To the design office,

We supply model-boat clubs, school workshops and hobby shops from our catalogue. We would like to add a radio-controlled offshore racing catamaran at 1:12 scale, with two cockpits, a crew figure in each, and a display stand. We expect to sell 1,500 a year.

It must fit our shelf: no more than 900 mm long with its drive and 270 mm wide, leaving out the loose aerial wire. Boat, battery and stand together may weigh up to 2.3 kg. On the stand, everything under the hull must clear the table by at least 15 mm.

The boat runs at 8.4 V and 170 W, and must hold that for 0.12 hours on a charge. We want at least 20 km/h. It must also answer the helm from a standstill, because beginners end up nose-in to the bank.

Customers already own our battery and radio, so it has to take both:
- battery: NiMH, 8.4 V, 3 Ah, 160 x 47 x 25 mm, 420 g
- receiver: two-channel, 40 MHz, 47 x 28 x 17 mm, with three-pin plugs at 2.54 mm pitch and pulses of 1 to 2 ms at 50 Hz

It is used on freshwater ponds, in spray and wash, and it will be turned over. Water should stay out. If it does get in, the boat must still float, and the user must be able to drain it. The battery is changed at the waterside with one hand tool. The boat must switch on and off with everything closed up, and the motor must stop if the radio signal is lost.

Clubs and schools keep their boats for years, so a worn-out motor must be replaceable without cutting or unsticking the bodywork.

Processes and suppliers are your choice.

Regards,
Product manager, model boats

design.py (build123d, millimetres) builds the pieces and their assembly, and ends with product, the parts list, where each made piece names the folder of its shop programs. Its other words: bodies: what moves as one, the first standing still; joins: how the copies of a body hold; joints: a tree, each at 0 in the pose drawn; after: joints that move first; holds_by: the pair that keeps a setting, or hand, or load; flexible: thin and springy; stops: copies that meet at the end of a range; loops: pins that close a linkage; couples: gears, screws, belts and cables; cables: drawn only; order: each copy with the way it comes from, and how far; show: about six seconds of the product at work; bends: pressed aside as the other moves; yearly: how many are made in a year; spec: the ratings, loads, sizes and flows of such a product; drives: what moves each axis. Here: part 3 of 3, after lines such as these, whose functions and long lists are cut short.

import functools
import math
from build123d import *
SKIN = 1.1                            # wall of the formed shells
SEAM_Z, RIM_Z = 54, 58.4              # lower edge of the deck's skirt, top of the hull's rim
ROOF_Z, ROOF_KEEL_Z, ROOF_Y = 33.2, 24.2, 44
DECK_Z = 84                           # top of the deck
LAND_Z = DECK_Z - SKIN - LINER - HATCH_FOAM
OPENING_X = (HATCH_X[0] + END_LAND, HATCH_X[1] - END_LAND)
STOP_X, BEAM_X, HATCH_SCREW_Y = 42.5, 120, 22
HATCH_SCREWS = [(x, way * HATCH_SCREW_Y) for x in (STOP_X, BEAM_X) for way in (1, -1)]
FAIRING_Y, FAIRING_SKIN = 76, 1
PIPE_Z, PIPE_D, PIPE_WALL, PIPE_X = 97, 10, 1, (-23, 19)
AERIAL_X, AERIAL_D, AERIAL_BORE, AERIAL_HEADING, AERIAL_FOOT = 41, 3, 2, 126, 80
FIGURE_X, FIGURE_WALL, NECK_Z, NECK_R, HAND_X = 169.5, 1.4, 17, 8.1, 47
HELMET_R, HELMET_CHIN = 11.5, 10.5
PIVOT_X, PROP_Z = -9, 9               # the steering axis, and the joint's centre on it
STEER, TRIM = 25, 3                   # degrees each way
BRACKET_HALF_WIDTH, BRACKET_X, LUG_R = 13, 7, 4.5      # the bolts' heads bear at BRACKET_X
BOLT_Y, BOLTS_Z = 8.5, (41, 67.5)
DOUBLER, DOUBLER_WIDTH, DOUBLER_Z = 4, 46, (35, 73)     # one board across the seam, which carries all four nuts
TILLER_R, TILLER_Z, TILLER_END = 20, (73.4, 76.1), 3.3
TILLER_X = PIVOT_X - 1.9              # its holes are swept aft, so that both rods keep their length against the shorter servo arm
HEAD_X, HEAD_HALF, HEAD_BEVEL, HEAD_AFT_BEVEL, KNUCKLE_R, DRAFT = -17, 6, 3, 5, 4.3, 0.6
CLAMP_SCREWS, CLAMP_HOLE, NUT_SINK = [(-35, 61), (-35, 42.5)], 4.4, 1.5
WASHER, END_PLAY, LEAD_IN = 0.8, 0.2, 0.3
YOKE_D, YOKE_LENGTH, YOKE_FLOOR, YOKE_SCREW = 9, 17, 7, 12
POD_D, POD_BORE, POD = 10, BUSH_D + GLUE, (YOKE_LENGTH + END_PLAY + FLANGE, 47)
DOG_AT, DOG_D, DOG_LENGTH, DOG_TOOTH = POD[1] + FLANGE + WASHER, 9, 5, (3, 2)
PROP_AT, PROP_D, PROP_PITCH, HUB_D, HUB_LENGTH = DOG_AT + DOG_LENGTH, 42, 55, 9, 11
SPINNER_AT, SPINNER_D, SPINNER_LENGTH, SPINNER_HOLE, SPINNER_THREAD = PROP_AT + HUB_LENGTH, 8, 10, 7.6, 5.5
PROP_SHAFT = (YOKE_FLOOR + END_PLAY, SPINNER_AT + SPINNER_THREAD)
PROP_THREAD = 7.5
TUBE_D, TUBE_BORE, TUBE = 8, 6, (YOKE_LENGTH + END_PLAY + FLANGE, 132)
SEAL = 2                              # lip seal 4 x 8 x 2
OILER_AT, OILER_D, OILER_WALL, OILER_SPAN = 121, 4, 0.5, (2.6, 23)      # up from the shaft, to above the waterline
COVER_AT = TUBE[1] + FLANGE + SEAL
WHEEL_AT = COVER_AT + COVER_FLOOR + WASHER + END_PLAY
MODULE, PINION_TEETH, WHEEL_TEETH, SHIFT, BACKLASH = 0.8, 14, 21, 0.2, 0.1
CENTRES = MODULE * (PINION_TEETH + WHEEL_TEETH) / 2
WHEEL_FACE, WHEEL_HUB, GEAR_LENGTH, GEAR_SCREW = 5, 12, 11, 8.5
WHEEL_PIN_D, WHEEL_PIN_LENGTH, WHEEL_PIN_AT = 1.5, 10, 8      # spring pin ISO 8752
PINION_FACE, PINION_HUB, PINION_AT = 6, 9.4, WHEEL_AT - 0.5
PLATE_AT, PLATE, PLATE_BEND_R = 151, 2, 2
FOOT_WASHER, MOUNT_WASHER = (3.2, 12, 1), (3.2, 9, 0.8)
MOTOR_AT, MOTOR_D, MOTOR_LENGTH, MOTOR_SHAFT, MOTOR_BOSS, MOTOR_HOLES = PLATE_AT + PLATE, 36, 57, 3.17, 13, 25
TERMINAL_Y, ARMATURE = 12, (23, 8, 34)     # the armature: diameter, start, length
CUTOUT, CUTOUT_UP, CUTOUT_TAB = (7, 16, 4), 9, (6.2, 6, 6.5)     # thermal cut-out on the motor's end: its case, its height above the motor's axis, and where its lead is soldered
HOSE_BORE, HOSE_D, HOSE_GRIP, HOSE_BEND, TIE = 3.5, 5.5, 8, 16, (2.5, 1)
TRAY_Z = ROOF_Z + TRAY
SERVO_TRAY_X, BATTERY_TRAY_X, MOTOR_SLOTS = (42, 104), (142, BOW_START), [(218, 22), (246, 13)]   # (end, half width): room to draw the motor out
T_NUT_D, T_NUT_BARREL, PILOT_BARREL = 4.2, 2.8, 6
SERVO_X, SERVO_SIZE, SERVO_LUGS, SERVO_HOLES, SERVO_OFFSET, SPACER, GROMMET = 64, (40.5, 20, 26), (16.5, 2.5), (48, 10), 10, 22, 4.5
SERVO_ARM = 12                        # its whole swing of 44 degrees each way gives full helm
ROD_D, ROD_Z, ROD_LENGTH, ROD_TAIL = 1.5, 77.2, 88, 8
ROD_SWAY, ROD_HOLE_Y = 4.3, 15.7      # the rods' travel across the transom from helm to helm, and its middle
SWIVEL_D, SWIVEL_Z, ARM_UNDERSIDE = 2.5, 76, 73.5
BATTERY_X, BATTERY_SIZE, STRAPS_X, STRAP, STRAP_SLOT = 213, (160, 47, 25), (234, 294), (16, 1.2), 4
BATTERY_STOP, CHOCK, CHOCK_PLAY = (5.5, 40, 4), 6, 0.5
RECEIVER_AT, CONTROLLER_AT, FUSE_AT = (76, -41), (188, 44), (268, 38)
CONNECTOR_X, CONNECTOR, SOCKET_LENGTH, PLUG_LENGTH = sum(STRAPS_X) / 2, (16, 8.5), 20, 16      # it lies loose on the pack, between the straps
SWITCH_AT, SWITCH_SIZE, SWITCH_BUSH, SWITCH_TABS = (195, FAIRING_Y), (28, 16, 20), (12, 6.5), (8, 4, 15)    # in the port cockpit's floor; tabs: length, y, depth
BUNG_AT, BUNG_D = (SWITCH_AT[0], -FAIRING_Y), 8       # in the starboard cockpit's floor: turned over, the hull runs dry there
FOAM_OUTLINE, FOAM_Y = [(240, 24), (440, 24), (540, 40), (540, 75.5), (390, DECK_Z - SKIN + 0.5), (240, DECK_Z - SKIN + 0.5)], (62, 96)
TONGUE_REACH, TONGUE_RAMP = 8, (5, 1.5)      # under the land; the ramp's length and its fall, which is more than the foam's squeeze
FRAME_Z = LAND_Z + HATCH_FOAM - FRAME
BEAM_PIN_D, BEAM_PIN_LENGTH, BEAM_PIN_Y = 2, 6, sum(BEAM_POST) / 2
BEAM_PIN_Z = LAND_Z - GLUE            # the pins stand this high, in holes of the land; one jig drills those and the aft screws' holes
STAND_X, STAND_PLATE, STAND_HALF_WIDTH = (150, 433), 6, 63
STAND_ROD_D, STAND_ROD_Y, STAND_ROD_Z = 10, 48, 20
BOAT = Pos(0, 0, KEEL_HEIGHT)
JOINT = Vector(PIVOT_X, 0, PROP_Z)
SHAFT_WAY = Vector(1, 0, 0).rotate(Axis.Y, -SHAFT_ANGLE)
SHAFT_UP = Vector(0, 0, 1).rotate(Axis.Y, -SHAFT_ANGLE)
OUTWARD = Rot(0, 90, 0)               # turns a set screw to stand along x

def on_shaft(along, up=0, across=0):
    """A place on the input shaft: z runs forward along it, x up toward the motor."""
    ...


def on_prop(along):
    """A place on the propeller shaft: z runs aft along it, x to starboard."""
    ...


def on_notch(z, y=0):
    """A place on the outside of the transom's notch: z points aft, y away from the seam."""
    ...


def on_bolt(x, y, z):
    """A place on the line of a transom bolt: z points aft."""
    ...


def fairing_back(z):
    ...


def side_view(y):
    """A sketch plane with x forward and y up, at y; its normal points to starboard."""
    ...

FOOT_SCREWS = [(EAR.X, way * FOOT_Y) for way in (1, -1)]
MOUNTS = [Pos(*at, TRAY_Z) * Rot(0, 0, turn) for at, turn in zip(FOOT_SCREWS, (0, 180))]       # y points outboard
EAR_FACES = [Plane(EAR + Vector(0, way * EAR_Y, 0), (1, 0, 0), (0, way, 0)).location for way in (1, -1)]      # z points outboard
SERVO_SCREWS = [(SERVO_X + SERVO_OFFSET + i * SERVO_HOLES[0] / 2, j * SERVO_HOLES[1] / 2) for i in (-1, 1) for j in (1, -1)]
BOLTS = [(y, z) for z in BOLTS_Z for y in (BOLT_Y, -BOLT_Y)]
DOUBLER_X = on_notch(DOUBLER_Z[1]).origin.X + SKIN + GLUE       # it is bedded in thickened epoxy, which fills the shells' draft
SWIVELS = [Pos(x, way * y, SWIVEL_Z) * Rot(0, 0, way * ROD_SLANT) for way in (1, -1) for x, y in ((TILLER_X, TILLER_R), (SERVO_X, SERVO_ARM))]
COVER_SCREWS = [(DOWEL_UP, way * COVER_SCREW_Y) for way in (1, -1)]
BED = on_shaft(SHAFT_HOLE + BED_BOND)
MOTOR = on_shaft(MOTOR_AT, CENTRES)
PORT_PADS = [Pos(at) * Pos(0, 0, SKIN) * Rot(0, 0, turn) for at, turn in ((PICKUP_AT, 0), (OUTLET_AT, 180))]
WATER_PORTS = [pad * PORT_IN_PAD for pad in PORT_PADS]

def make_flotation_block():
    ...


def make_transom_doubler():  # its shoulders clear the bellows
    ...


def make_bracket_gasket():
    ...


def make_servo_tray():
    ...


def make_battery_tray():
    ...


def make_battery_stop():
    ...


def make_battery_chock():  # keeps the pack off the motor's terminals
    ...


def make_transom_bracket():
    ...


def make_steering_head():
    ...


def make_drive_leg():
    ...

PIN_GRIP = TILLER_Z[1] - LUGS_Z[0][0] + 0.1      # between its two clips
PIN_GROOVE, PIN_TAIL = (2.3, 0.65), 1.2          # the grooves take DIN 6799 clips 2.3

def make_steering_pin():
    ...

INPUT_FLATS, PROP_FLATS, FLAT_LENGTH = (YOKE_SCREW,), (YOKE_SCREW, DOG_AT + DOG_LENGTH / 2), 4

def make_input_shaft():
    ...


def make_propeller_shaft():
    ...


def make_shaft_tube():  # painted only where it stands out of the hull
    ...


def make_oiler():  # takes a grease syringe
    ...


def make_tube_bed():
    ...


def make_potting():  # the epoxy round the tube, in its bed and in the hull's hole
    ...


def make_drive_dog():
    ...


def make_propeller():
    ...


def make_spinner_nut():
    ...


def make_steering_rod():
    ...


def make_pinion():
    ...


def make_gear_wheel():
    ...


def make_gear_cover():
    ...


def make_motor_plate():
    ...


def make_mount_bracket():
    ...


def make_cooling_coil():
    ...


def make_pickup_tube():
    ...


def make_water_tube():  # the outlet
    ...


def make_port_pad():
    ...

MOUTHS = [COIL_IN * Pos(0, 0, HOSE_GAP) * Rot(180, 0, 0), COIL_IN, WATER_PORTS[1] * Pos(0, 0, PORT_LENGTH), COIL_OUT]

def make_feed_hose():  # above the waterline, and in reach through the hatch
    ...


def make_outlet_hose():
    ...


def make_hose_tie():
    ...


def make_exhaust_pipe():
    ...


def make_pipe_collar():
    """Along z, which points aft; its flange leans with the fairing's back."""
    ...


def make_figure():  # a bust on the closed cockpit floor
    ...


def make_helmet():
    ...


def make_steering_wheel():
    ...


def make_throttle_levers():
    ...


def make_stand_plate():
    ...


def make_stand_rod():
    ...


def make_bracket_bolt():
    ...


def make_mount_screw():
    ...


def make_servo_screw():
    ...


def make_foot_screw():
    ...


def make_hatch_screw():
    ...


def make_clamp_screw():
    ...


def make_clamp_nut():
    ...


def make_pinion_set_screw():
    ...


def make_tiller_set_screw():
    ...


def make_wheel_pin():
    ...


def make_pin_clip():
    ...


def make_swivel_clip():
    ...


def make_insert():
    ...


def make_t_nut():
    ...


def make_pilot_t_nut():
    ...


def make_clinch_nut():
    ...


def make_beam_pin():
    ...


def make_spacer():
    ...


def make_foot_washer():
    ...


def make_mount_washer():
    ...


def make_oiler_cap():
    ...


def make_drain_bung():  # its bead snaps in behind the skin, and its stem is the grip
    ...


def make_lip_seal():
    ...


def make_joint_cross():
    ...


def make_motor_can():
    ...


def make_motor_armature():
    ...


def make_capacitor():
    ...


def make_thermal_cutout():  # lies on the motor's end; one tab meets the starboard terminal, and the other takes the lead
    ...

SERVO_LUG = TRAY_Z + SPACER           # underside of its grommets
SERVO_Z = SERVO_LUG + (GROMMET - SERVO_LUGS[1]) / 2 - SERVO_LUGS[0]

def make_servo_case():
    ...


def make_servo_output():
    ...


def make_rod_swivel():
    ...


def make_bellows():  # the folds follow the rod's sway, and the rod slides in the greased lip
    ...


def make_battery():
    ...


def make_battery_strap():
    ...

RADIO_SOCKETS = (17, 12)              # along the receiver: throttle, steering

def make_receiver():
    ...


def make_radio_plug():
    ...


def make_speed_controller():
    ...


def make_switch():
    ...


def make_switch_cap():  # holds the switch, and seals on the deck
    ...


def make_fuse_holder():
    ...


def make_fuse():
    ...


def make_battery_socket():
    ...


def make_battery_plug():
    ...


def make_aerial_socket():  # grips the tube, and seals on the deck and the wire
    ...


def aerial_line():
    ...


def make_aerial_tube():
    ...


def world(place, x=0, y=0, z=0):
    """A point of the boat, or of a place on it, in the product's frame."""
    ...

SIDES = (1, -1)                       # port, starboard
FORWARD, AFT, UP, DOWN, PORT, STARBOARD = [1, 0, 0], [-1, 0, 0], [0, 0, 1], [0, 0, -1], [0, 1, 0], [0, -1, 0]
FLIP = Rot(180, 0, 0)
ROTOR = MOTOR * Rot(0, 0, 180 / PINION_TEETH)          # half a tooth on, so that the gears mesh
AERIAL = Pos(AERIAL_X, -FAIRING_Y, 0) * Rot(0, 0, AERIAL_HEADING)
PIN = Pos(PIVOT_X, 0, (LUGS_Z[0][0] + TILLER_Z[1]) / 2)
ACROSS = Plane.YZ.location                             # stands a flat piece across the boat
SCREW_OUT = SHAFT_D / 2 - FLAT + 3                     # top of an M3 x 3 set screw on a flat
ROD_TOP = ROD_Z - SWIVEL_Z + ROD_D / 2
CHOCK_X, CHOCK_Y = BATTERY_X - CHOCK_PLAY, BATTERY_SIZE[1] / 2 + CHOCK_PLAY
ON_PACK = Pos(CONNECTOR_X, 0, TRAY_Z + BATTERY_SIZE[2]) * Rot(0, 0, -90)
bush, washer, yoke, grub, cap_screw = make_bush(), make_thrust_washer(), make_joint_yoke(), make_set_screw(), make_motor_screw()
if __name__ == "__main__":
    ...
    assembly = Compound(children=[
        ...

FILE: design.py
        *[BOAT * Pos(BEAM_X, way * BEAM_PIN_Y, BEAM_PIN_Z - BEAM_PIN_LENGTH) * make_beam_pin() for way in SIDES],  # Beam pin
        *[BOAT * Pos(x, y, LAND_Z - SKIN if x == STOP_X else FRAME_Z) * make_insert() for x, y in HATCH_SCREWS],  # Insert
        *[BOAT * on_shaft(PLATE_AT) * Pos(x, y) * make_insert() for x, y in COVER_SCREWS],  # Insert
        *[BOAT * Pos(x, y, DECK_Z) * make_hatch_screw() for x, y in HATCH_SCREWS],  # Hatch screw
        *[BOAT * Pos(0, way * sum(FOAM_Y) / 2, 0) * make_flotation_block() for way in SIDES],  # Flotation block
        BOAT * Pos(DOUBLER_X, 0, 0) * ACROSS * make_transom_doubler(),  # Transom doubler-1
        *[BOAT * on_bolt(DOUBLER_X + DOUBLER, *at) * make_pilot_t_nut() for at in BOLTS[:2]],  # Pilot T nut
        *[BOAT * on_bolt(DOUBLER_X + DOUBLER, *at) * make_t_nut() for at in BOLTS[2:]],  # T nut
        *[BOAT * Pos(x, y, ROOF_Z) * make_t_nut() for x, y in FOOT_SCREWS + SERVO_SCREWS],  # T nut
        BOAT * Pos(0, 0, ROOF_Z) * make_servo_tray(),  # Servo tray-1
        BOAT * Pos(0, 0, ROOF_Z) * make_battery_tray(),  # Battery tray-1
        BOAT * Pos(BATTERY_TRAY_X[1] - BATTERY_STOP[0] / 2, 0, TRAY_Z) * make_battery_stop(),  # Battery stop-1
        *[BOAT * place * make_battery_chock() for place in (Pos(CHOCK_X, CHOCK_Y, TRAY_Z), Pos(CHOCK_X, -CHOCK_Y, TRAY_Z + CHOCK) * FLIP)],  # Battery chock
        BOAT * Pos(*BUNG_AT, DECK_Z) * make_drain_bung(),  # Drain bung-1

        *[BOAT * on_notch(z).location * make_bracket_gasket() for z in BOLTS_Z],  # Bracket gasket
        BOAT * make_transom_bracket(),  # Transom bracket-1
        *[BOAT * on_bolt(BRACKET_X, *at) * make_bracket_bolt() for at in BOLTS],  # Bracket bolt
        BOAT * make_steering_head(),  # Steering head-1
        BOAT * PIN * make_steering_pin(),  # Steering pin-1
        *[BOAT * PIN * Pos(0, 0, way * (PIN_GRIP + PIN_GROOVE[1]) / 2 - 0.3) * make_pin_clip() for way in (1, -1)],  # Pin clip
        *[BOAT * side_view(-HEAD_HALF).location * Pos(x, z) * Rot(0, 0, turn) * make_clamp_screw() for (x, z), turn in zip(CLAMP_SCREWS, (110, 30))],  # Clamp screw
        *[BOAT * side_view(HEAD_HALF - NUT_SINK).location * Pos(x, z) * FLIP * make_clamp_nut() for x, z in CLAMP_SCREWS],  # Clamp nut
        BOAT * make_drive_leg(),  # Drive leg-1
        *[BOAT * place * bush for place in (on_prop(POD[0]), on_prop(POD[1]) * FLIP, on_shaft(TUBE[0]), on_shaft(TUBE[1]) * FLIP)],  # Bush
        *[BOAT * place * washer for place in (on_prop(DOG_AT - WASHER), on_shaft(WHEEL_AT - WASHER - END_PLAY / 2))],  # Thrust washer
        BOAT * on_prop(0) * make_propeller_shaft(),  # Propeller shaft-1
        BOAT * on_prop(DOG_AT) * make_drive_dog(),  # Drive dog-1
        BOAT * on_prop(PROP_AT) * Rot(0, 0, 90) * make_propeller(),  # Propeller-1
        BOAT * on_prop(SPINNER_AT) * make_spinner_nut(),  # Spinner nut-1
        *[BOAT * place * yoke for place in (on_prop(0), on_shaft(0))],  # Joint yoke
        BOAT * Pos(JOINT) * make_joint_cross(),  # Joint cross-1
        *[BOAT * place * Pos(SCREW_OUT, 0, 0) * OUTWARD * grub for place in (*map(on_prop, PROP_FLATS), on_shaft(YOKE_SCREW))],  # Set screw
        *[BOAT * place * Pos(0, 0, ROD_TOP + 3) * grub for place in SWIVELS[1::2]],  # Set screw
        *[BOAT * place * Pos(0, 0, ROD_TOP + 5) * make_tiller_set_screw() for place in SWIVELS[::2]],  # Tiller set screw

        BOAT * on_shaft(0) * make_input_shaft(),  # Input shaft-1
        BOAT * on_shaft(TUBE[0]) * make_shaft_tube(),  # Shaft tube-1
        BOAT * BED * make_tube_bed(),  # Tube bed-1
        BOAT * BED * make_potting(),  # Potting-1
        BOAT * on_shaft(OILER_AT, OILER_SPAN[0]) * OUTWARD * make_oiler(),  # Oiler-1
        BOAT * on_shaft(OILER_AT, OILER_SPAN[1]) * OUTWARD * make_oiler_cap(),  # Oiler cap-1
        BOAT * on_shaft(COVER_AT - SEAL) * make_lip_seal(),  # Lip seal-1
        BOAT * on_shaft(COVER_AT) * make_gear_cover(),  # Gear cover-1
        BOAT * on_shaft(WHEEL_AT) * make_gear_wheel(),  # Gear wheel-1
        BOAT * on_shaft(WHEEL_AT + WHEEL_PIN_AT) * OUTWARD * make_wheel_pin(),  # Wheel pin-1
        BOAT * ROTOR * Pos(0, 0, PINION_AT - MOTOR_AT) * make_pinion(),  # Pinion-1
        BOAT * ROTOR * Pos(MOTOR_SHAFT / 2 + 3.6, 0, PINION_AT - MOTOR_AT + GEAR_SCREW) * OUTWARD * make_pinion_set_screw(),  # Pinion set screw-1
        BOAT * on_shaft(PLATE_AT) * make_motor_plate(),  # Motor plate-1
        BOAT * MOTOR * make_motor_can(),  # Motor can-1
        BOAT * ROTOR * make_motor_armature(),  # Motor armature-1
        BOAT * MOTOR * Pos(0, 0, MOTOR_LENGTH + 5.5) * make_capacitor(),  # Capacitor-1
        BOAT * MOTOR * Pos(0, 0, MOTOR_LENGTH) * make_thermal_cutout(),  # Thermal cutout-1
        *[BOAT * on_shaft(PLATE_AT, CENTRES, way * MOTOR_HOLES / 2) * FLIP * cap_screw for way in SIDES],  # Motor screw
        *[BOAT * on_shaft(MOTOR_AT) * Pos(x, y) * cap_screw for x, y in COVER_SCREWS],  # Motor screw
        *[BOAT * face * Pos(0, 0, -PLATE) * FLIP * make_clinch_nut() for face in EAR_FACES],  # Clinch nut
        *[BOAT * place * make_mount_bracket() for place in MOUNTS],  # Mount bracket
        *[BOAT * face * Pos(0, 0, PLATE) * make_mount_washer() for face in EAR_FACES],  # Mount washer
        *[BOAT * face * Pos(0, 0, PLATE + MOUNT_WASHER[2]) * make_mount_screw() for face in EAR_FACES],  # Mount screw
        *[BOAT * Pos(x, y, TRAY_Z + PLATE) * make_foot_washer() for x, y in FOOT_SCREWS],  # Foot washer
        *[BOAT * Pos(x, y, TRAY_Z + PLATE + FOOT_WASHER[2]) * make_foot_screw() for x, y in FOOT_SCREWS],  # Foot screw
        BOAT * MOTOR * make_cooling_coil(),  # Cooling coil-1
        *[BOAT * place * make_port_pad() for place in PORT_PADS],  # Port pad
        BOAT * make_pickup_tube(),  # Pickup tube-1
        BOAT * WATER_PORTS[1] * make_water_tube(),  # Water tube-1
        BOAT * make_feed_hose(),  # Feed hose-1
        BOAT * make_outlet_hose(),  # Outlet hose-1
        *[BOAT * place * Pos(0, 0, -HOSE_GRIP / 2) * make_hose_tie() for place in MOUTHS],  # Hose tie

        *[BOAT * Pos(x, y, TRAY_Z) * make_spacer() for x, y in SERVO_SCREWS],  # Spacer
        BOAT * Pos(SERVO_X, 0, 0) * make_servo_case(),  # Servo case-1
        BOAT * Pos(SERVO_X, 0, 0) * make_servo_output(),  # Servo output-1
        *[BOAT * Pos(x, y, SERVO_LUG + GROMMET) * make_servo_screw() for x, y in SERVO_SCREWS],  # Servo screw
        *[BOAT * place * make_rod_swivel() for place in SWIVELS],  # Rod swivel
        *[BOAT * Pos(place.position.X, place.position.Y, ARM_UNDERSIDE - 0.52) * make_swivel_clip() for place in SWIVELS],  # Swivel clip
        *[BOAT * place * Pos(-ROD_TAIL, 0, ROD_Z - SWIVEL_Z) * OUTWARD * make_steering_rod() for place in SWIVELS[::2]],  # Steering rod
        *[BOAT * on_notch(ROD_Z, way * ROD_HOLE_Y).offset(-SKIN).location * FLIP * make_bellows() for way in SIDES],  # Bellows

        BOAT * Pos(BATTERY_X, 0, TRAY_Z) * make_battery(),  # Battery-1
        *[BOAT * Pos(x, 0, TRAY_Z) * make_battery_strap() for x in STRAPS_X],  # Battery strap
        BOAT * ON_PACK * make_battery_socket(),  # Battery socket-1
        BOAT * ON_PACK * make_battery_plug(),  # Battery plug-1
        BOAT * Pos(*FUSE_AT, TRAY_Z) * make_fuse_holder(),  # Fuse holder-1

        BOAT * Pos(*FUSE_AT, TRAY_Z + 6) * make_fuse(),  # Fuse-1
        BOAT * Pos(*SWITCH_AT, DECK_Z - SKIN) * make_switch(),  # Switch-1
        BOAT * Pos(*SWITCH_AT, DECK_Z) * make_switch_cap(),  # Switch cap-1
        BOAT * Pos(*CONTROLLER_AT, TRAY_Z) * make_speed_controller(),  # Speed controller-1
        BOAT * Pos(*RECEIVER_AT, TRAY_Z) * make_receiver(),  # Receiver-1
        *[BOAT * Pos(*RECEIVER_AT, TRAY_Z) * Pos(x, 4, 9) * make_radio_plug() for x in RADIO_SOCKETS],  # Radio plug
        BOAT * AERIAL * Pos(0, 0, DECK_Z) * make_aerial_socket(),  # Aerial socket-1
        BOAT * AERIAL * make_aerial_tube(),  # Aerial tube-1

        *[BOAT * Pos(PIPE_X[0], way * FAIRING_Y, PIPE_Z) * OUTWARD * make_exhaust_pipe() for way in SIDES],  # Exhaust pipe
        *[BOAT * Pos(fairing_back(PIPE_Z), way * FAIRING_Y, PIPE_Z) * Rot(0, -90, 0) * make_pipe_collar() for way in SIDES],  # Pipe collar
        *[BOAT * Pos(FIGURE_X, way * FAIRING_Y, DECK_Z) * make_figure() for way in SIDES],  # Figure
        *[BOAT * Pos(FIGURE_X, way * FAIRING_Y, DECK_Z + NECK_Z + HELMET_CHIN) * make_helmet() for way in SIDES],  # Helmet
        BOAT * Pos(FIGURE_X + HAND_X, -FAIRING_Y, DECK_Z) * ACROSS * make_steering_wheel(),  # Steering wheel-1
        BOAT * Pos(FIGURE_X + HAND_X, FAIRING_Y, DECK_Z) * ACROSS * make_throttle_levers(),  # Throttle levers-1
        *[Pos(x, 0, 0) * ACROSS * make_stand_plate() for x in STAND_X],  # Stand plate
        *[Pos(STAND_X[0], way * STAND_ROD_Y, STAND_ROD_Z) * OUTWARD * make_stand_rod() for way in SIDES],  # Stand rod
    ])


def made(name, material, finish, **more):
    return {name: {"folder": name.lower().replace(" ", "_"), "material": material, "finish": finish, **more}}


def thread(male, d, start, end):
    return {"male": male, "d": d, "pitch": {3: 0.5, 4: 0.7, 12: 0.75}[d], "from": list(start), "to": list(end)}


def copies(name, *numbers):
    return [f"{name}-{n}" for n in numbers]


def put(names, way=None, travel=60, **more):
    step = {"put": [names] if isinstance(names, str) else names, **more}
    return {**step, "from": list(way), "travel": travel} if way else step


def cable(d, finish, *points):
    """A lead in the boat, through (x, y, z) points; a second triple gives its heading there."""
    return {"d": d, "finish": finish, "through": [["boat", world(p[:3]), *([list(p[3:])] if p[3:] else [])] for p in points]}


def power_lead(finish, *corners):
    """A 2.5 mm2 lead, laid round corners with bends of 12 mm radius."""
    with BuildLine() as way:
        FilletPolyline(*corners, radius=12)
    runs = way.wire().order_edges()
    return cable(3.4, finish, *[(*(run @ t), *(run % t)) for run in runs if run.length > 2 for t in (0, 0.5)], (*(runs[-1] @ 1), *(runs[-1] % 1)))


YELLOW, BLACK, WHITE, RED = "#f5dc14 paint", "black plastic", "white plastic", "#b8301c paint"
UNIT_JOINT, UNIT_MOTOR = "universal joint 4 mm x 9 mm with a sliding cross", "brushed motor 600 size 8.4 V 170 W"
UNIT_SERVO = "low-profile metal-gear servo 6 V 1.0 N m with double arm, grommets and sleeves"
UNIT_PLUG = "polarised battery connector 60 A"
WAY, BACK, LIFT = list(SHAFT_WAY), list(-SHAFT_WAY), list(SHAFT_UP)
LEAD_Z, PACK_LEAD_Z, PLUG_Z, TAB_Z = TRAY_Z + 5, TRAY_Z + 12, TRAY_Z + BATTERY_SIZE[2] + CONNECTOR[1] / 2, DECK_Z - SKIN - SWITCH_TABS[2]
PACK_END, TAB_X, CONTROLLER_END = BATTERY_X + BATTERY_SIZE[0], SWITCH_AT[0] + SWITCH_SIZE[0] / 2 + SWITCH_TABS[0], CONTROLLER_AT[0] + 19
PLUS_X, MINUS_X, LOOM_Y = CONNECTOR_X + 4, CONNECTOR_X - 4, 33
CORES = (("black rubber", -1.27), ("red rubber", 0), ("white rubber", 1.27))     # minus, plus and signal of a radio lead
TERMINALS = [(MOTOR * Pos(x, y, MOTOR_LENGTH + z)).position for x, y, z in ((2.4, -TERMINAL_Y, 4.5), CUTOUT_TAB)]     # the motor's port one, and the thermal cut-out's
AERIAL_WIRE = [(*(AERIAL * Pos(aerial_line() @ (i / 20))).position, *(aerial_line() % (i / 20)).rotate(Axis.Z, AERIAL_HEADING)) for i in range(21)]

product = {
    "name": "Radio-controlled offshore racing catamaran",
    "yearly": 1500,
    "pieces": {
        **made("Hull", "ABS", YELLOW), **made("Deck", "ABS", YELLOW), **made("Hatch", "ABS", YELLOW),
        **made("Port fairing", "ABS", YELLOW), **made("Starboard fairing", "ABS", YELLOW),
        **made("Hatch liner", "ABS", WHITE), **made("Hatch frame", "ABS", WHITE), **made("Hatch tongue", "ABS", WHITE), **made("Hatch stop", "ABS", WHITE),
        **made("Hatch beam", "ABS", WHITE), **made("Nut block", "ABS", WHITE), **made("Port pad", "ABS", WHITE), **made("Tube bed", "ABS", WHITE),
        **made("Hatch gasket", "foam", "black foam"), **made("Flotation block", "foam", "white foam"),
        **made("Transom doubler", "plywood", "plywood"), **made("Servo tray", "plywood", "plywood"), **made("Battery tray", "plywood", "plywood"), **made("Battery stop", "plywood", "plywood"),
        **made("Battery chock", "plywood", "plywood"),
        **made("Bracket gasket", "rubber EPDM", "black rubber"), **made("Transom bracket", "PA6-GF30", BLACK),
        **made("Steering head", "PA6-GF30", BLACK), **made("Drive leg", "PA6-GF30", BLACK),
        **made("Steering pin", "stainless steel 303", "stainless steel"), **made("Steering rod", "stainless steel 304", "stainless steel"),
        **made("Propeller shaft", "stainless steel 303", "stainless steel", threads=[thread(True, 4, (0, 0, PROP_SHAFT[1]), (0, 0, PROP_SHAFT[1] - PROP_THREAD))]),
        **made("Input shaft", "stainless steel 303", "stainless steel"), **made("Shaft tube", "brass C360", "black paint"), **made("Oiler", "brass C260", "brass"),
        **made("Drive dog", "brass C360", "nickel"), **made("Propeller", "PA6-GF30", BLACK),
        **made("Spinner nut", "aluminium 6061-T6", "black paint", threads=[thread(False, 4, (0, 0, 0), (0, 0, SPINNER_THREAD + 1))]),
        **made("Gear cover", "PA6-GF30", BLACK), **made("Gear wheel", "brass C360", "brass"), **made("Pinion", "stainless steel 303", "stainless steel"),
        **made("Motor plate", "aluminium 5052-H32", "aluminium"), **made("Mount bracket", "aluminium 5052-H32", "aluminium"), **made("Cooling coil", "aluminium 3003-H14", "aluminium"),
        **made("Pickup tube", "brass C260", "brass"), **made("Water tube", "brass C260", "brass"),
        **made("Exhaust pipe", "aluminium 6061-T6", "aluminium"), **made("Pipe collar", "rubber EPDM", "black rubber"),
        **made("Figure", "ABS", BLACK), **made("Helmet", "ABS", "#a01818 paint"), **made("Steering wheel", "ABS", BLACK), **made("Throttle levers", "ABS", BLACK),
        **made("Stand plate", "plywood", RED), **made("Stand rod", "beech", RED),

        **{name: {"bought": f"self-sealing {head} screw M3x{length} A2, with O-ring", "finish": "stainless steel", "material": "stainless steel 304", "threads": [thread(True, 3, (0, 0, 0), (0, 0, -length))]}
           for name, head, length in (("Bracket bolt", "pan head", 12), ("Hatch screw", "hexagon socket button head", 14))},
        "Motor screw": {"bought": "ISO4762 M3x6", "finish": "stainless steel", "material": "stainless steel 304"},
        "Servo screw": {"bought": "ISO7045 M3x8", "finish": "stainless steel", "material": "stainless steel 304"},
        "Foot screw": {"bought": "ISO7045 M3x8", "finish": "stainless steel", "material": "stainless steel 304"},
        "Foot washer": {"bought": "mudguard washer 3.2 x 12 x 1 A2", "finish": "stainless steel", "material": "stainless steel 304"},
        "Mount screw": {"bought": "ISO4762 M3x8", "finish": "stainless steel", "material": "stainless steel 304"},
        "Mount washer": {"bought": "large washer ISO 7093 3.2 x 9 x 0.8 A2", "finish": "stainless steel", "material": "stainless steel 304"},
        "Clinch nut": {"bought": "CLINCH M3", "finish": "stainless steel", "material": "stainless steel 304"},
        "Beam pin": {"bought": "ISO2338 2x6", "finish": "stainless steel", "material": "stainless steel 304"},
        "Clamp screw": {"bought": "slotted pan head screw ISO 1580 M4x16 A2", "finish": "stainless steel", "material": "stainless steel 304", "threads": [thread(True, 4, (0, 0, 0), (0, 0, -16))]},
        "Clamp nut": {"bought": "ISO10511 M4", "finish": "stainless steel", "material": "stainless steel 304"},
        "Set screw": {"bought": "ISO4026 M3x3", "finish": "stainless steel", "material": "stainless steel 304"},
        "Pinion set screw": {"bought": "ISO4026 M3x4", "finish": "stainless steel", "material": "stainless steel 304"},
        "Tiller set screw": {"bought": "ISO4026 M3x5", "finish": "stainless steel", "material": "stainless steel 304"},
        "Wheel pin": {"bought": "slotted spring pin ISO 8752 1.5x10 A2", "finish": "stainless steel", "material": "stainless steel 304"},
        "Pin clip": {"bought": "DIN6799 2.3", "finish": "stainless steel", "material": "stainless steel 304"},
        "Swivel clip": {"bought": "DIN6799 1.9", "finish": "stainless steel", "material": "stainless steel 304"},
        "Insert": {"bought": "INSERT M3x4"},
        **{name: {"bought": f"pronged T-nut M3 A2 with a barrel of {barrel} mm", "finish": "stainless steel", "material": "stainless steel 304", "threads": [thread(False, 3, (0, 0, -0.8), (0, 0, barrel))]}
           for name, barrel in (("T nut", T_NUT_BARREL), ("Pilot T nut", PILOT_BARREL))},
        "Spacer": {"bought": "hexagon spacer M3 x 22, male-female", "finish": "aluminium", "material": "aluminium 6061-T6",
                   "threads": [thread(True, 3, (0, 0, 0), (0, 0, -5)), thread(False, 3, (0, 0, SPACER), (0, 0, SPACER - 7))]},
        "Bush": {"bought": "flanged bronze bush 4 x 7 x 6", "finish": "bronze", "material": "phosphor bronze"},
        "Thrust washer": {"bought": "PTFE thrust washer 4 x 8 x 0.8", "finish": WHITE, "material": "PTFE"},
        "Lip seal": {"bought": "shaft lip seal 4 x 8 x 2 NBR", "finish": "black rubber", "material": "rubber NBR"},
        "Potting": {"bought": "slow-setting epoxy resin", "finish": "#d8c890 plastic", "grams": 0.5},
        "Oiler cap": {"bought": "rubber end cap for 4 mm tube", "finish": "black rubber", "material": "rubber NBR"},
        "Drain bung": {"bought": "rubber drain bung for an 8 mm hole", "finish": "black rubber", "material": "rubber EPDM"},
        "Joint yoke": {"bought": UNIT_JOINT, "finish": "blackened steel", "material": "stainless steel 420", "grams": 5, "threads": [thread(False, 3, (YOKE_D / 2, 0, YOKE_SCREW), (1.4, 0, YOKE_SCREW))]},
        "Joint cross": {"bought": UNIT_JOINT, "finish": "brass", "material": "phosphor bronze", "grams": 1},
        "Motor can": {"bought": UNIT_MOTOR, "finish": "zinc steel", "grams": 150, "threads": [thread(False, 3, (0, way * MOTOR_HOLES / 2, 0), (0, way * MOTOR_HOLES / 2, 6)) for way in SIDES]},
        "Motor armature": {"bought": UNIT_MOTOR, "finish": "stainless steel", "grams": 70},
        "Capacitor": {"bought": "ceramic capacitor 100 nF 50 V", "finish": "#c88a30 plastic", "grams": 0.3},
        "Thermal cutout": {"bought": "self-resetting bimetal motor protector 12 V DC, holds 20 A and trips at 30 A", "finish": BLACK, "grams": 2},
        "Servo case": {"bought": UNIT_SERVO, "finish": BLACK, "grams": 42},
        "Servo output": {"bought": UNIT_SERVO, "finish": WHITE, "grams": 4},
        "Rod swivel": {"bought": "pushrod connector for 1.5 mm wire, M3", "finish": "nickel", "material": "brass C360", "threads": [thread(False, 3, (0, 0, 5), (0, 0, ROD_Z - SWIVEL_Z))]},
        "Bellows": {"bought": "pushrod bellows 17 mm with a sliding lip for 1.5 mm wire", "finish": "black rubber", "material": "rubber EPDM", "flexible": True},
        **{name: {"bought": "silicone hose 3.5 x 5.5", "finish": WHITE, "material": "silicone", "flexible": True} for name in ("Feed hose", "Outlet hose")},
        "Hose tie": {"bought": "cable tie 2.5 x 100", "finish": BLACK, "material": "PA6", "flexible": True},
        "Battery": {"bought": "NiMH battery pack, seven sub-C cells, 8.4 V 3 Ah", "finish": "#2c8a3c plastic", "grams": 420},
        "Battery strap": {"bought": "hook-and-loop strap 16 x 200", "finish": "black fabric", "material": "fabric", "grams": 3, "flexible": True},
        "Battery socket": {"bought": UNIT_PLUG, "finish": "#e0b010 plastic", "grams": 4},
        "Battery plug": {"bought": UNIT_PLUG, "finish": "#e0b010 plastic", "grams": 4},
        "Fuse holder": {"bought": "blade fuse holder 40 A", "finish": BLACK, "grams": 8},
        "Fuse": {"bought": "blade fuse 30 A 32 V", "finish": "green plastic", "grams": 1.5},
        "Switch": {"bought": "push-on push-off switch 30 A 12 V with M12 bush", "finish": BLACK, "grams": 16, "threads": [thread(True, SWITCH_BUSH[0], (0, 0, 0), (0, 0, SWITCH_BUSH[1]))]},
        "Switch cap": {"bought": "sealing cap nut M12 x 0.75 with rubber dome", "finish": "black rubber", "grams": 3, "threads": [thread(False, SWITCH_BUSH[0], (0, 0, 0), (0, 0, 6))]},
        "Speed controller": {"bought": "waterproof brushed speed controller 8.4 V 60 A with 6 V 3 A regulator and failsafe", "finish": "#3050a0 plastic", "grams": 45},
        "Receiver": {"bought": "splash-proof two-channel receiver 40 MHz 6 V", "finish": BLACK, "grams": 24},
        "Radio plug": {"bought": "keyed three-pin servo plug 2.54 mm", "finish": BLACK, "grams": 0.5},
        "Aerial socket": {"bought": "rubber aerial grommet for 3 mm tube, 5 mm hole", "finish": "black rubber", "material": "rubber EPDM"},
        "Aerial tube": {"bought": "polyethylene aerial tube 3 x 2", "finish": WHITE, "material": "HDPE", "flexible": True},
    },
    "bodies": {
        "boat": ["Hull-1"],
        "head": ["Steering head-1", *copies("Clamp screw", 1, 2), *copies("Clamp nut", 1, 2)],
        "leg": ["Drive leg-1", *copies("Bush", 1, 2)],
        "propeller": ["Propeller shaft-1", "Joint yoke-1", "Thrust washer-1", "Drive dog-1", "Propeller-1", "Spinner nut-1", *copies("Set screw", 1, 2)],
        "input shaft": ["Input shaft-1", "Joint yoke-2", "Thrust washer-2", "Gear wheel-1", "Wheel pin-1", "Set screw-3"],
        "cross": ["Joint cross-1"],
        "rotor": ["Motor armature-1", "Pinion-1", "Pinion set screw-1"],
        "servo arm": ["Servo output-1"],
        "port rod": ["Steering rod-1", *copies("Rod swivel", 1, 2), *copies("Swivel clip", 1, 2), "Tiller set screw-1", "Set screw-4"],
        "starboard rod": ["Steering rod-2", *copies("Rod swivel", 3, 4), *copies("Swivel clip", 3, 4), "Tiller set screw-2", "Set screw-5"],
    },
    "joins": [
        *[[f"Stand rod-{i}", f"Stand plate-{j}", "glue"] for i in (1, 2) for j in (1, 2)],
        *[["Hull-1", plate, "rests"] for plate in copies("Stand plate", 1, 2)],
        *[[name, "Hull-1", "glue"] for name in ("Deck-1", "Servo tray-1", "Battery tray-1", "Transom doubler-1", "Tube bed-1", *copies("Port pad", 1, 2))],
        *[["Potting-1", name, "glue"] for name in ("Shaft tube-1", "Tube bed-1", "Hull-1")], ["Oiler-1", "Shaft tube-1", "solder"], ["Oiler cap-1", "Oiler-1", "press"],
        *[["Pickup tube-1", name, "glue"] for name in ("Port pad-1", "Servo tray-1")], ["Water tube-1", "Port pad-2", "glue"],
        ["Cooling coil-1", "Motor can-1", "press"],       # over heat-conducting paste; it twists off when the motor is changed
        *[join for i, (name, nipple) in enumerate((("Feed hose-1", "Pickup tube-1"), ("Feed hose-1", "Cooling coil-1"), ("Outlet hose-1", "Water tube-1"), ("Outlet hose-1", "Cooling coil-1")), 1)
          for join in ([name, nipple, "press"], [f"Hose tie-{i}", name, "tie"])],
        *[[name, "Deck-1", "glue"] for name in ("Port fairing-1", "Starboard fairing-1", "Hatch gasket-1", "Hatch beam-1", "Transom doubler-1", "Steering wheel-1", "Throttle levers-1",
                                                *copies("Nut block", 1, 2), *copies("Flotation block", 1, 2), *copies("Bellows", 1, 2), *copies("Figure", 1, 2))],
        *[[name, "Hatch liner-1", "glue"] for name in ("Hatch-1", "Hatch frame-1", "Hatch tongue-1", "Hatch stop-1")],
        *[[name, "Battery tray-1", "glue"] for name in ("Battery stop-1", *copies("Battery chock", 1, 2))],
        # The inserts are knurled, and set hot
        *[[f"Insert-{i + 1}", bar, "press"] for i, bar in enumerate(copies("Nut block", 1, 2) + 2 * ["Hatch beam-1"] + 2 * ["Gear cover-1"])],
        *[join for i in (1, 2) for join in ([f"Beam pin-{i}", "Hatch beam-1", "press"], [f"Clinch nut-{i}", "Motor plate-1", "press"])],
        # The T-nuts are driven in, and their prongs hold them against turning
        *[[f"T nut-{i + 1}", board, "press"] for i, board in enumerate(2 * ["Transom doubler-1"] + 2 * ["Battery tray-1"] + 4 * ["Servo tray-1"])],
        *[[name, "Transom doubler-1", "press"] for name in copies("Pilot T nut", 1, 2)],
        *[[name, "Drive leg-1", "glue"] for name in copies("Bush", 1, 2)], *[[name, "Shaft tube-1", "press"] for name in copies("Bush", 3, 4)],
        ["Lip seal-1", "Gear cover-1", "press"], ["Capacitor-1", "Motor can-1", "solder"], ["Thermal cutout-1", "Motor can-1", "glue"], *[["Wheel pin-1", name, "press"] for name in ("Input shaft-1", "Gear wheel-1")],
        ["Shaft tube-1", "Gear cover-1", "glue"],       # silicone sealant, which lets go when the seal is changed
        ["Drain bung-1", "Deck-1", "press"], ["Aerial socket-1", "Deck-1", "press"], ["Aerial tube-1", "Aerial socket-1", "press"],
        # The electrics stand on double-sided foam tape, and peel off to be changed
        ["Receiver-1", "Servo tray-1", "glue"], *[[name, "Battery tray-1", "glue"] for name in ("Speed controller-1", "Fuse holder-1")],
        ["Battery socket-1", "Battery-1", "rests"],
        # Fuse and plugs are held by their spring contacts, and pull out by hand
        ["Fuse-1", "Fuse holder-1", "press"], *[[f"Radio plug-{i}", "Receiver-1", "press"] for i in (1, 2)],
        *[[f"Battery strap-{i}", held, "tie"] for i in (1, 2) for held in ("Battery-1", "Battery tray-1")],       # closed by hook and loop
        *[join for i, fairing in ((1, "Port fairing-1"), (2, "Starboard fairing-1"))
          for join in ([f"Pipe collar-{i}", fairing, "glue"], [f"Exhaust pipe-{i}", f"Pipe collar-{i}", "glue"], [f"Helmet-{i}", f"Figure-{i}", "glue"])],
    ],
    "joints": [
        {"name": "steering", "type": "hinge", "on": "boat", "moves": "head", "at": world((PIVOT_X, 0, SEAM_Z)), "axis": UP, "range": [-STEER, STEER]},
        {"name": "trim", "type": "hinge", "on": "head", "moves": "leg", "at": world(JOINT), "axis": PORT, "range": [-TRIM, TRIM], "holds_by": ["Drive leg-1", "Steering head-1"]},
        {"name": "shaft", "type": "hinge", "on": "boat", "moves": "input shaft", "at": world(on_shaft(sum(TUBE) / 2)), "axis": WAY,
         "after": {"steering": STEER, "trim": TRIM}},
        {"name": "motor", "type": "hinge", "on": "boat", "moves": "rotor", "at": world(MOTOR), "axis": WAY},
        {"name": "cross", "type": "hinge", "on": "input shaft", "moves": "cross", "at": world(JOINT), "axis": PORT},
        {"name": "propeller", "type": "hinge", "on": "leg", "moves": "propeller", "at": world(on_prop(sum(POD) / 2)), "axis": FORWARD},
        {"name": "servo", "type": "hinge", "on": "boat", "moves": "servo arm", "at": world((SERVO_X, 0, ARM_UNDERSIDE)), "axis": UP},
        *[{"name": body, "type": "hinge", "on": "head", "moves": body, "at": world((TILLER_X, way * TILLER_R, SWIVEL_Z)), "axis": UP} for body, way in (("port rod", 1), ("starboard rod", -1))],
    ],
    "loops": [
        {"between": ["cross", "propeller"], "at": world(JOINT, z=YOKE_D / 2 - 1), "axis": UP},
        *[{"between": [body, "servo arm"], "at": world((SERVO_X, way * SERVO_ARM, SWIVEL_Z)), "axis": UP} for body, way in (("port rod", 1), ("starboard rod", -1))],
    ],
    "couples": [{"follows": "motor", "drive": "shaft", "ratio": -WHEEL_TEETH / PINION_TEETH, "between": ["Pinion-1", "Gear wheel-1"]}],
    "stops": [{"joint": "trim", "at": way * TRIM, "between": ["Drive leg-1", "Clamp screw-1"]} for way in SIDES],
    "bends": [[f"Bellows-{i}", f"Steering rod-{i}"] for i in (1, 2)],
    "drives": [
        {"joint": "shaft", "by": ["Motor can-1", "Motor armature-1"], "rated": 0.11, "peak": 0.17, "speed": 60000},
        # The servo gives 0.45 N m, and 1.0 at stall; the linkage multiplies it by 1.65 amidships and by 2.1 at full helm.
        {"joint": "steering", "by": ["Servo case-1", "Servo output-1"], "rated": 0.74, "peak": 1.65, "speed": 300},
    ],
    # Rails: 8.4 V, 20 A running and 30 A fused, from the battery through plug, fuse and switch to the speed controller, in 2.5 mm2 wire;
    #        6 V, 3 A, from the controller's regulator to the receiver and the servo, in three-wire leads.
    # Motor: the controller's output, by two 2.5 mm2 leads, one of them through the thermal cut-out, with 100 nF across its terminals.
    # Servo and its potentiometer: the receiver's steering channel. Controller: its throttle channel. Aerial: the receiver's input.
    # Stop: the switch, pressed from outside in the port cockpit, cuts both rails; the controller cuts the motor when the signal is lost. There is no brake, encoder or fan.
    # Socket, fuse holder, switch and controller are soldered into one loom on the bench; the motor's leads are soldered on through the hatch.
    "cables": [
        *[power_lead(finish, (PACK_END, out - 11, PACK_LEAD_Z), (PACK_END + 15 + out, out - 11, PACK_LEAD_Z), (PACK_END + 15 + out, -38 - out, PACK_LEAD_Z), (x, -38 - out, PLUG_Z), (x, -PLUG_LENGTH, PLUG_Z))
          for finish, x, out in (("red rubber", PLUS_X, 0), ("black rubber", MINUS_X, 8))],
        power_lead("red rubber", (PLUS_X, SOCKET_LENGTH, PLUG_Z), (PLUS_X, LOOM_Y + 2, PLUG_Z), (FUSE_AT[0] + 38, FUSE_AT[1], PLUG_Z + 1), (FUSE_AT[0] + 38, FUSE_AT[1], LEAD_Z), (FUSE_AT[0] + 12, FUSE_AT[1], LEAD_Z)),
        *[power_lead("red rubber", (TAB_X, SWITCH_AT[1] + tab, TAB_Z), (TAB_X + out, SWITCH_AT[1] + tab, TAB_Z), (TAB_X + out, y, LEAD_Z), (x, y, LEAD_Z))
          for tab, out, x, y in ((SWITCH_TABS[1], 20, FUSE_AT[0] - 12, FUSE_AT[1]), (-SWITCH_TABS[1], 15, CONTROLLER_END, CONTROLLER_AT[1] + 6))],
        power_lead("black rubber", (MINUS_X, SOCKET_LENGTH, PLUG_Z), (MINUS_X, LOOM_Y, PLUG_Z), (CONTROLLER_END + 20, LOOM_Y, LEAD_Z), (CONTROLLER_END, LOOM_Y, LEAD_Z)),
        *[power_lead(finish, (CONTROLLER_END - 2, y, TRAY_Z + 14), (CONTROLLER_END - 2, y, tab.Z + rise), tab + SHAFT_UP * rise, tab)
          for finish, y, tab, rise in (("yellow rubber", CONTROLLER_AT[1] - 6, TERMINALS[0], 12.5), ("blue rubber", CONTROLLER_AT[1] + 2, TERMINALS[1], 12.5))],
        *[cable(1.1, finish, (CONTROLLER_AT[0] - 19, CONTROLLER_AT[1] - 0.5 + core, LEAD_Z + 2, *AFT), (144, CONTROLLER_AT[1] - 0.5 + core, LEAD_Z + 4, -1, 0, 0.2), (124 - core / 2, 28 + core, 54, -0.7, -0.7, 0.2), (113 - core, 0, 58, *STARBOARD), (105 - core, -30, 70, -0.7, -0.6, 0.1),
                (RECEIVER_AT[0] + RADIO_SOCKETS[0], RECEIVER_AT[1] + 4 + 2 * core, TRAY_Z + 23, *DOWN)) for finish, core in CORES],
        *[cable(1.1, finish, (SERVO_X + SERVO_OFFSET - SERVO_SIZE[0] / 2, -core, SERVO_Z + 3, *AFT), (45, -core, SERVO_Z + 3, *AFT), (36 + core, -9, 48, 0, -1, 0.3), (48, -20 + core, 56, 1, -0.2, 0.4),
                (78, -30 + core, 69, 1, -0.6, 0.2), (RECEIVER_AT[0] + RADIO_SOCKETS[1], RECEIVER_AT[1] + 4 + 2 * core, TRAY_Z + 23, *DOWN)) for finish, core in CORES],
        cable(1.2, "white rubber", (RECEIVER_AT[0] - 23.5, RECEIVER_AT[1] - 6, TRAY_Z + 10, *AFT), (AERIAL_X, -62, 52, 0, -1, 0.6), (AERIAL_X, -FAIRING_Y, AERIAL_FOOT - 4, *UP), *AERIAL_WIRE,
              (-86, 100, 158, 0.4, 0, -1), (-65, 97, 136, 0.6, 0, -1), (-58, 97, 104, 0.2, 0, -1), (-44, 97, 72, 0.3, 0, -1), (-39, 97, 34, -0.2, 0, -1), (-50, 97, 16, *DOWN), (-45, 97, -3, *DOWN), (-51, 97, -20, -0.7, 0, -1),
              (-60, 100, -32, -0.4, 0.2, -1), (-65, 120, -47, -0.5, 1, 0), (-72, 190, -47.3, -0.3, 1, 0), (-92, 210, -47.3, *AFT)),
    ],
    # The spinner nut, and all screws but those of the hatch and the clamp, go in with a threadlocker that ABS bears; the gear case, the tube, the pod and the bellows are greased.
    "order": [
        put("Stand plate-1"), put(copies("Stand rod", 1, 2), FORWARD, 20), put("Stand plate-2", FORWARD, 20),
        put("Hull-1", UP),
        {"group": "doubler", "steps": [put("Transom doubler-1"), put(copies("Pilot T nut", 1, 2) + copies("T nut", 1, 2), FORWARD, 10)]},
        put("@doubler", path=[[10, 0, 0], [0, 0, 40]]),
        {"group": "battery tray", "steps": [put("Battery tray-1"), put(copies("T nut", 3, 4), DOWN, 10), put("Battery stop-1", UP, 10), put(copies("Battery strap", 1, 2), in_place="threaded")]},
        put("@battery tray", UP), put("Tube bed-1", path=[list(SHAFT_WAY * 3), [0, 0, 60]]), put(copies("Port pad", 1, 2), UP), put("Water tube-1", Plane(WATER_PORTS[1]).z_dir, 12),
        {"group": "motor plate", "steps": [put("Motor plate-1"), put("Clinch nut-1", STARBOARD, 5), put("Clinch nut-2", PORT, 5)]},
        {"group": "motor", "steps": [put(["Motor can-1", "Motor armature-1"]), put("Cooling coil-1", WAY, 55), put("Thermal cutout-1", WAY, 10), put("Capacitor-1", WAY, 10), put("@motor plate", BACK, 25), put(copies("Motor screw", 1, 2), BACK, 25),
                                     put("Pinion-1", BACK, 20), put("Pinion set screw-1", Plane(ROTOR).x_dir, 15)]},
        {"group": "shaft tube", "steps": [put("Shaft tube-1"), put("Oiler-1", LIFT, 10), put("Oiler cap-1", LIFT, 10), put("Bush-3", BACK, 10), put("Bush-4", WAY, 10)]},
        {"group": "input shaft", "steps": [put("Input shaft-1"), put("Gear wheel-1", WAY, 20), put("Wheel pin-1", LIFT, 15), put("Thrust washer-2", BACK, 140)]},
        {"group": "power unit", "steps": [put("Gear cover-1"), put(copies("Insert", 5, 6), WAY, 10), put("Lip seal-1", BACK, 20), put("@shaft tube", BACK, 20), put("@input shaft", WAY, 150), put("@motor", WAY, 25),
                                          put(copies("Motor screw", 3, 4), WAY, 25)]},
        put("@power unit", path=[list(SHAFT_WAY * 88), [0, 0, 70]]),
        # A gauge, bolted to the doubler's nuts in the bracket's place, holds the shaft's end on the joint's centre, and the bed's pips hold its tube.
        # The mount follows in height, pitch and plan, and its four screws are tightened there.
        *[put(f"Mount bracket-{i}", path=[[0, 18 * way, 0], [0, 0, 60]]) for i, way in enumerate(SIDES, 1)],
        put(copies("Foot washer", 1, 2), path=[[0, 0, 2], [3, 0, 0], [0, 0, 60]]), put(copies("Foot screw", 1, 2), UP, 40),
        *[put(f"{name}-{i}", way, 20) for i, way in ((1, PORT), (2, STARBOARD)) for name in ("Mount washer", "Mount screw")],
        put(copies("Battery chock", 1, 2), UP),
        {"group": "servo tray", "steps": [put("Servo tray-1"), put(copies("T nut", 5, 6, 7, 8), DOWN, 10), put(copies("Spacer", 1, 2, 3, 4), UP, 10)]},
        put("@servo tray", UP), put("Pickup tube-1", path=[list(Plane(WATER_PORTS[0]).z_dir * 14), [0, 0, 70]]),
        put(["Feed hose-1", "Outlet hose-1"], in_place="threaded"),       # bent by hand and pushed onto their tubes
        put(copies("Hose tie", 1, 2, 3, 4), in_place="tied"), put("Receiver-1", UP),
        *[{"group": f"nut block {i}", "steps": [put(f"Nut block-{i}"), put(f"Insert-{i}", UP, 10)]} for i in (1, 2)],
        {"group": "beam", "steps": [put("Hatch beam-1"), put(copies("Insert", 3, 4) + copies("Beam pin", 1, 2), UP, 10)]},
        # A waxed screw through the land's close hole holds each nut block while its glue sets; the beam's pins find their own holes.
        {"group": "deck", "steps": [put("Deck-1"), put(copies("Bellows", 1, 2), path=[[2, 0, 0], [0, 0, -40]]), put("@nut block 1", DOWN), put("@nut block 2", DOWN),
                                    put("@beam", DOWN), put(copies("Flotation block", 1, 2), DOWN), put("Aerial socket-1", UP, 20), put("Hatch gasket-1", UP, 20)]},
        put("@deck", UP, 80),
        put(copies("Bracket gasket", 1, 2), AFT, 20), put("Transom bracket-1", AFT, 30),
        put(copies("Bracket bolt", 1, 2, 3, 4), AFT, 30),
        put(["Joint yoke-1", "Joint yoke-2", "Joint cross-1"], BACK, 30), put("Set screw-3", LIFT, 8),
        {"group": "drive", "steps": [put("Drive leg-1"), put("Bush-1", FORWARD, 10), put("Bush-2", AFT, 10), put("Propeller shaft-1", AFT, 70), put("Thrust washer-1", AFT, 30), put("Drive dog-1", AFT, 30),
                                     put("Set screw-2", STARBOARD, 10), put("Propeller-1", AFT, 30), put("Spinner nut-1", AFT, 15),
                                     put("Steering head-1", turn={"at": world(JOINT), "axis": PORT, "angle": 35}, path=[[35, 0, 0]]),       # its rib swings into the groove
                                     put(copies("Clamp nut", 1, 2), PORT, 10), put(copies("Clamp screw", 1, 2), STARBOARD, 20),
                                     put(copies("Rod swivel", 1, 3), UP, 10), put(copies("Swivel clip", 1, 3), AFT, 6)]},
        put("@drive", AFT, 30), put("Steering pin-1", UP), put(copies("Pin clip", 1, 2), AFT, 5), put("Set screw-1", STARBOARD, 10),
        # Once the shaft turns freely at full helm each way, the bed is taped over outside and filled with epoxy through the servo tray's window.
        put("Potting-1", in_place="poured"),
        {"group": "servo", "steps": [put(["Servo case-1", "Servo output-1"]), put(copies("Rod swivel", 2, 4), UP, 10), put(copies("Swivel clip", 2, 4), AFT, 10)]},
        put("@servo", UP), put(copies("Servo screw", 1, 2, 3, 4), UP, 30),
        *[put(f"Steering rod-{i}", -Plane(place).x_dir, 90) for i, place in enumerate(SWIVELS[::2], 1)], put(copies("Set screw", 4, 5) + copies("Tiller set screw", 1, 2), UP, 15),
        put("Switch-1", path=[[0, 0, -15], [0, -40, 0], [70, 0, 0], [0, 0, 60]]), put("Switch cap-1", UP, 15),
        put("Speed controller-1", path=[[76, 0, 0], [0, -15, 0], [0, 0, 60]]), put("Fuse holder-1", UP), put("Fuse-1", UP, 40),
        put(copies("Radio plug", 1, 2), path=[[0, 0, 10], [0, 12, 0], [0, 0, 50]]), put("Drain bung-1", UP, 15),
        put(["Port fairing-1", "Starboard fairing-1"], UP), put(copies("Pipe collar", 1, 2), AFT, 15), put(copies("Exhaust pipe", 1, 2), AFT, 20),
        put(copies("Figure", 1, 2), UP), put(copies("Helmet", 1, 2), UP, 30), put(["Steering wheel-1", "Throttle levers-1"], UP, 30), put("Aerial tube-1", UP),
        put("Battery-1", turn={"at": world((BATTERY_X + BATTERY_SIZE[0], 0, TRAY_Z)), "axis": PORT, "angle": 13}, path=[list(Vector(-80, 0, 0).rotate(Axis.Y, 13)), [0, 0, 70]]),
        put(["Battery socket-1", "Battery plug-1"], UP),
        {"group": "hatch", "steps": [put("Hatch-1"), put("Hatch liner-1", DOWN, 10), put(["Hatch frame-1", "Hatch tongue-1", "Hatch stop-1"], DOWN, 20)]},
        # The hatch is laid on the foam with its edge beyond the front run; pushed home, the tongue's ramp draws it down.
        put("@hatch", turn={"at": world((OPENING_X[1], 0, LAND_Z - SKIN)), "axis": PORT, "angle": 2.4},
            path=[[TONGUE_RAMP[0] - TONGUE_REACH, 0, 0], [-TONGUE_RAMP[0] - 0.3, 0, TONGUE_RAMP[1]], [0, 0, 60]]),
        put(copies("Hatch screw", 1, 2, 3, 4), UP, 20),
    ],
    "show": [{"move": {"shaft": -360 * turns, "steering": steering, "trim": trim}, "seconds": seconds, "steady": True}
             for turns, steering, trim, seconds in ((1, 0, 0, 1), (2, STEER, 0, 1), (4, -STEER, 0, 2), (5, 0, 0, 1), (5, 0, TRIM, 0.5), (5, 0, 0, 0.5))],
    "spec": {"grams": 1830, "volts": 8.4, "watts": 170, "run_hours": 0.12,
             "flows": [{"of": "water", "bar": 0.25, "in": world(WATER_PORTS[0], z=4), "out": world(WATER_PORTS[1], z=4), "bore": 2.5}],
             "loads": [{"on": "Propeller-1", "newtons": 15, "way": FORWARD}, {"on": "Drive leg-1", "newtons": 18, "way": PORT, "at": world((-45, 0, -10))},
                       {"joint": "shaft", "newton_metres": 0.17}, {"joint": "steering", "newton_metres": 1.65}]},
}
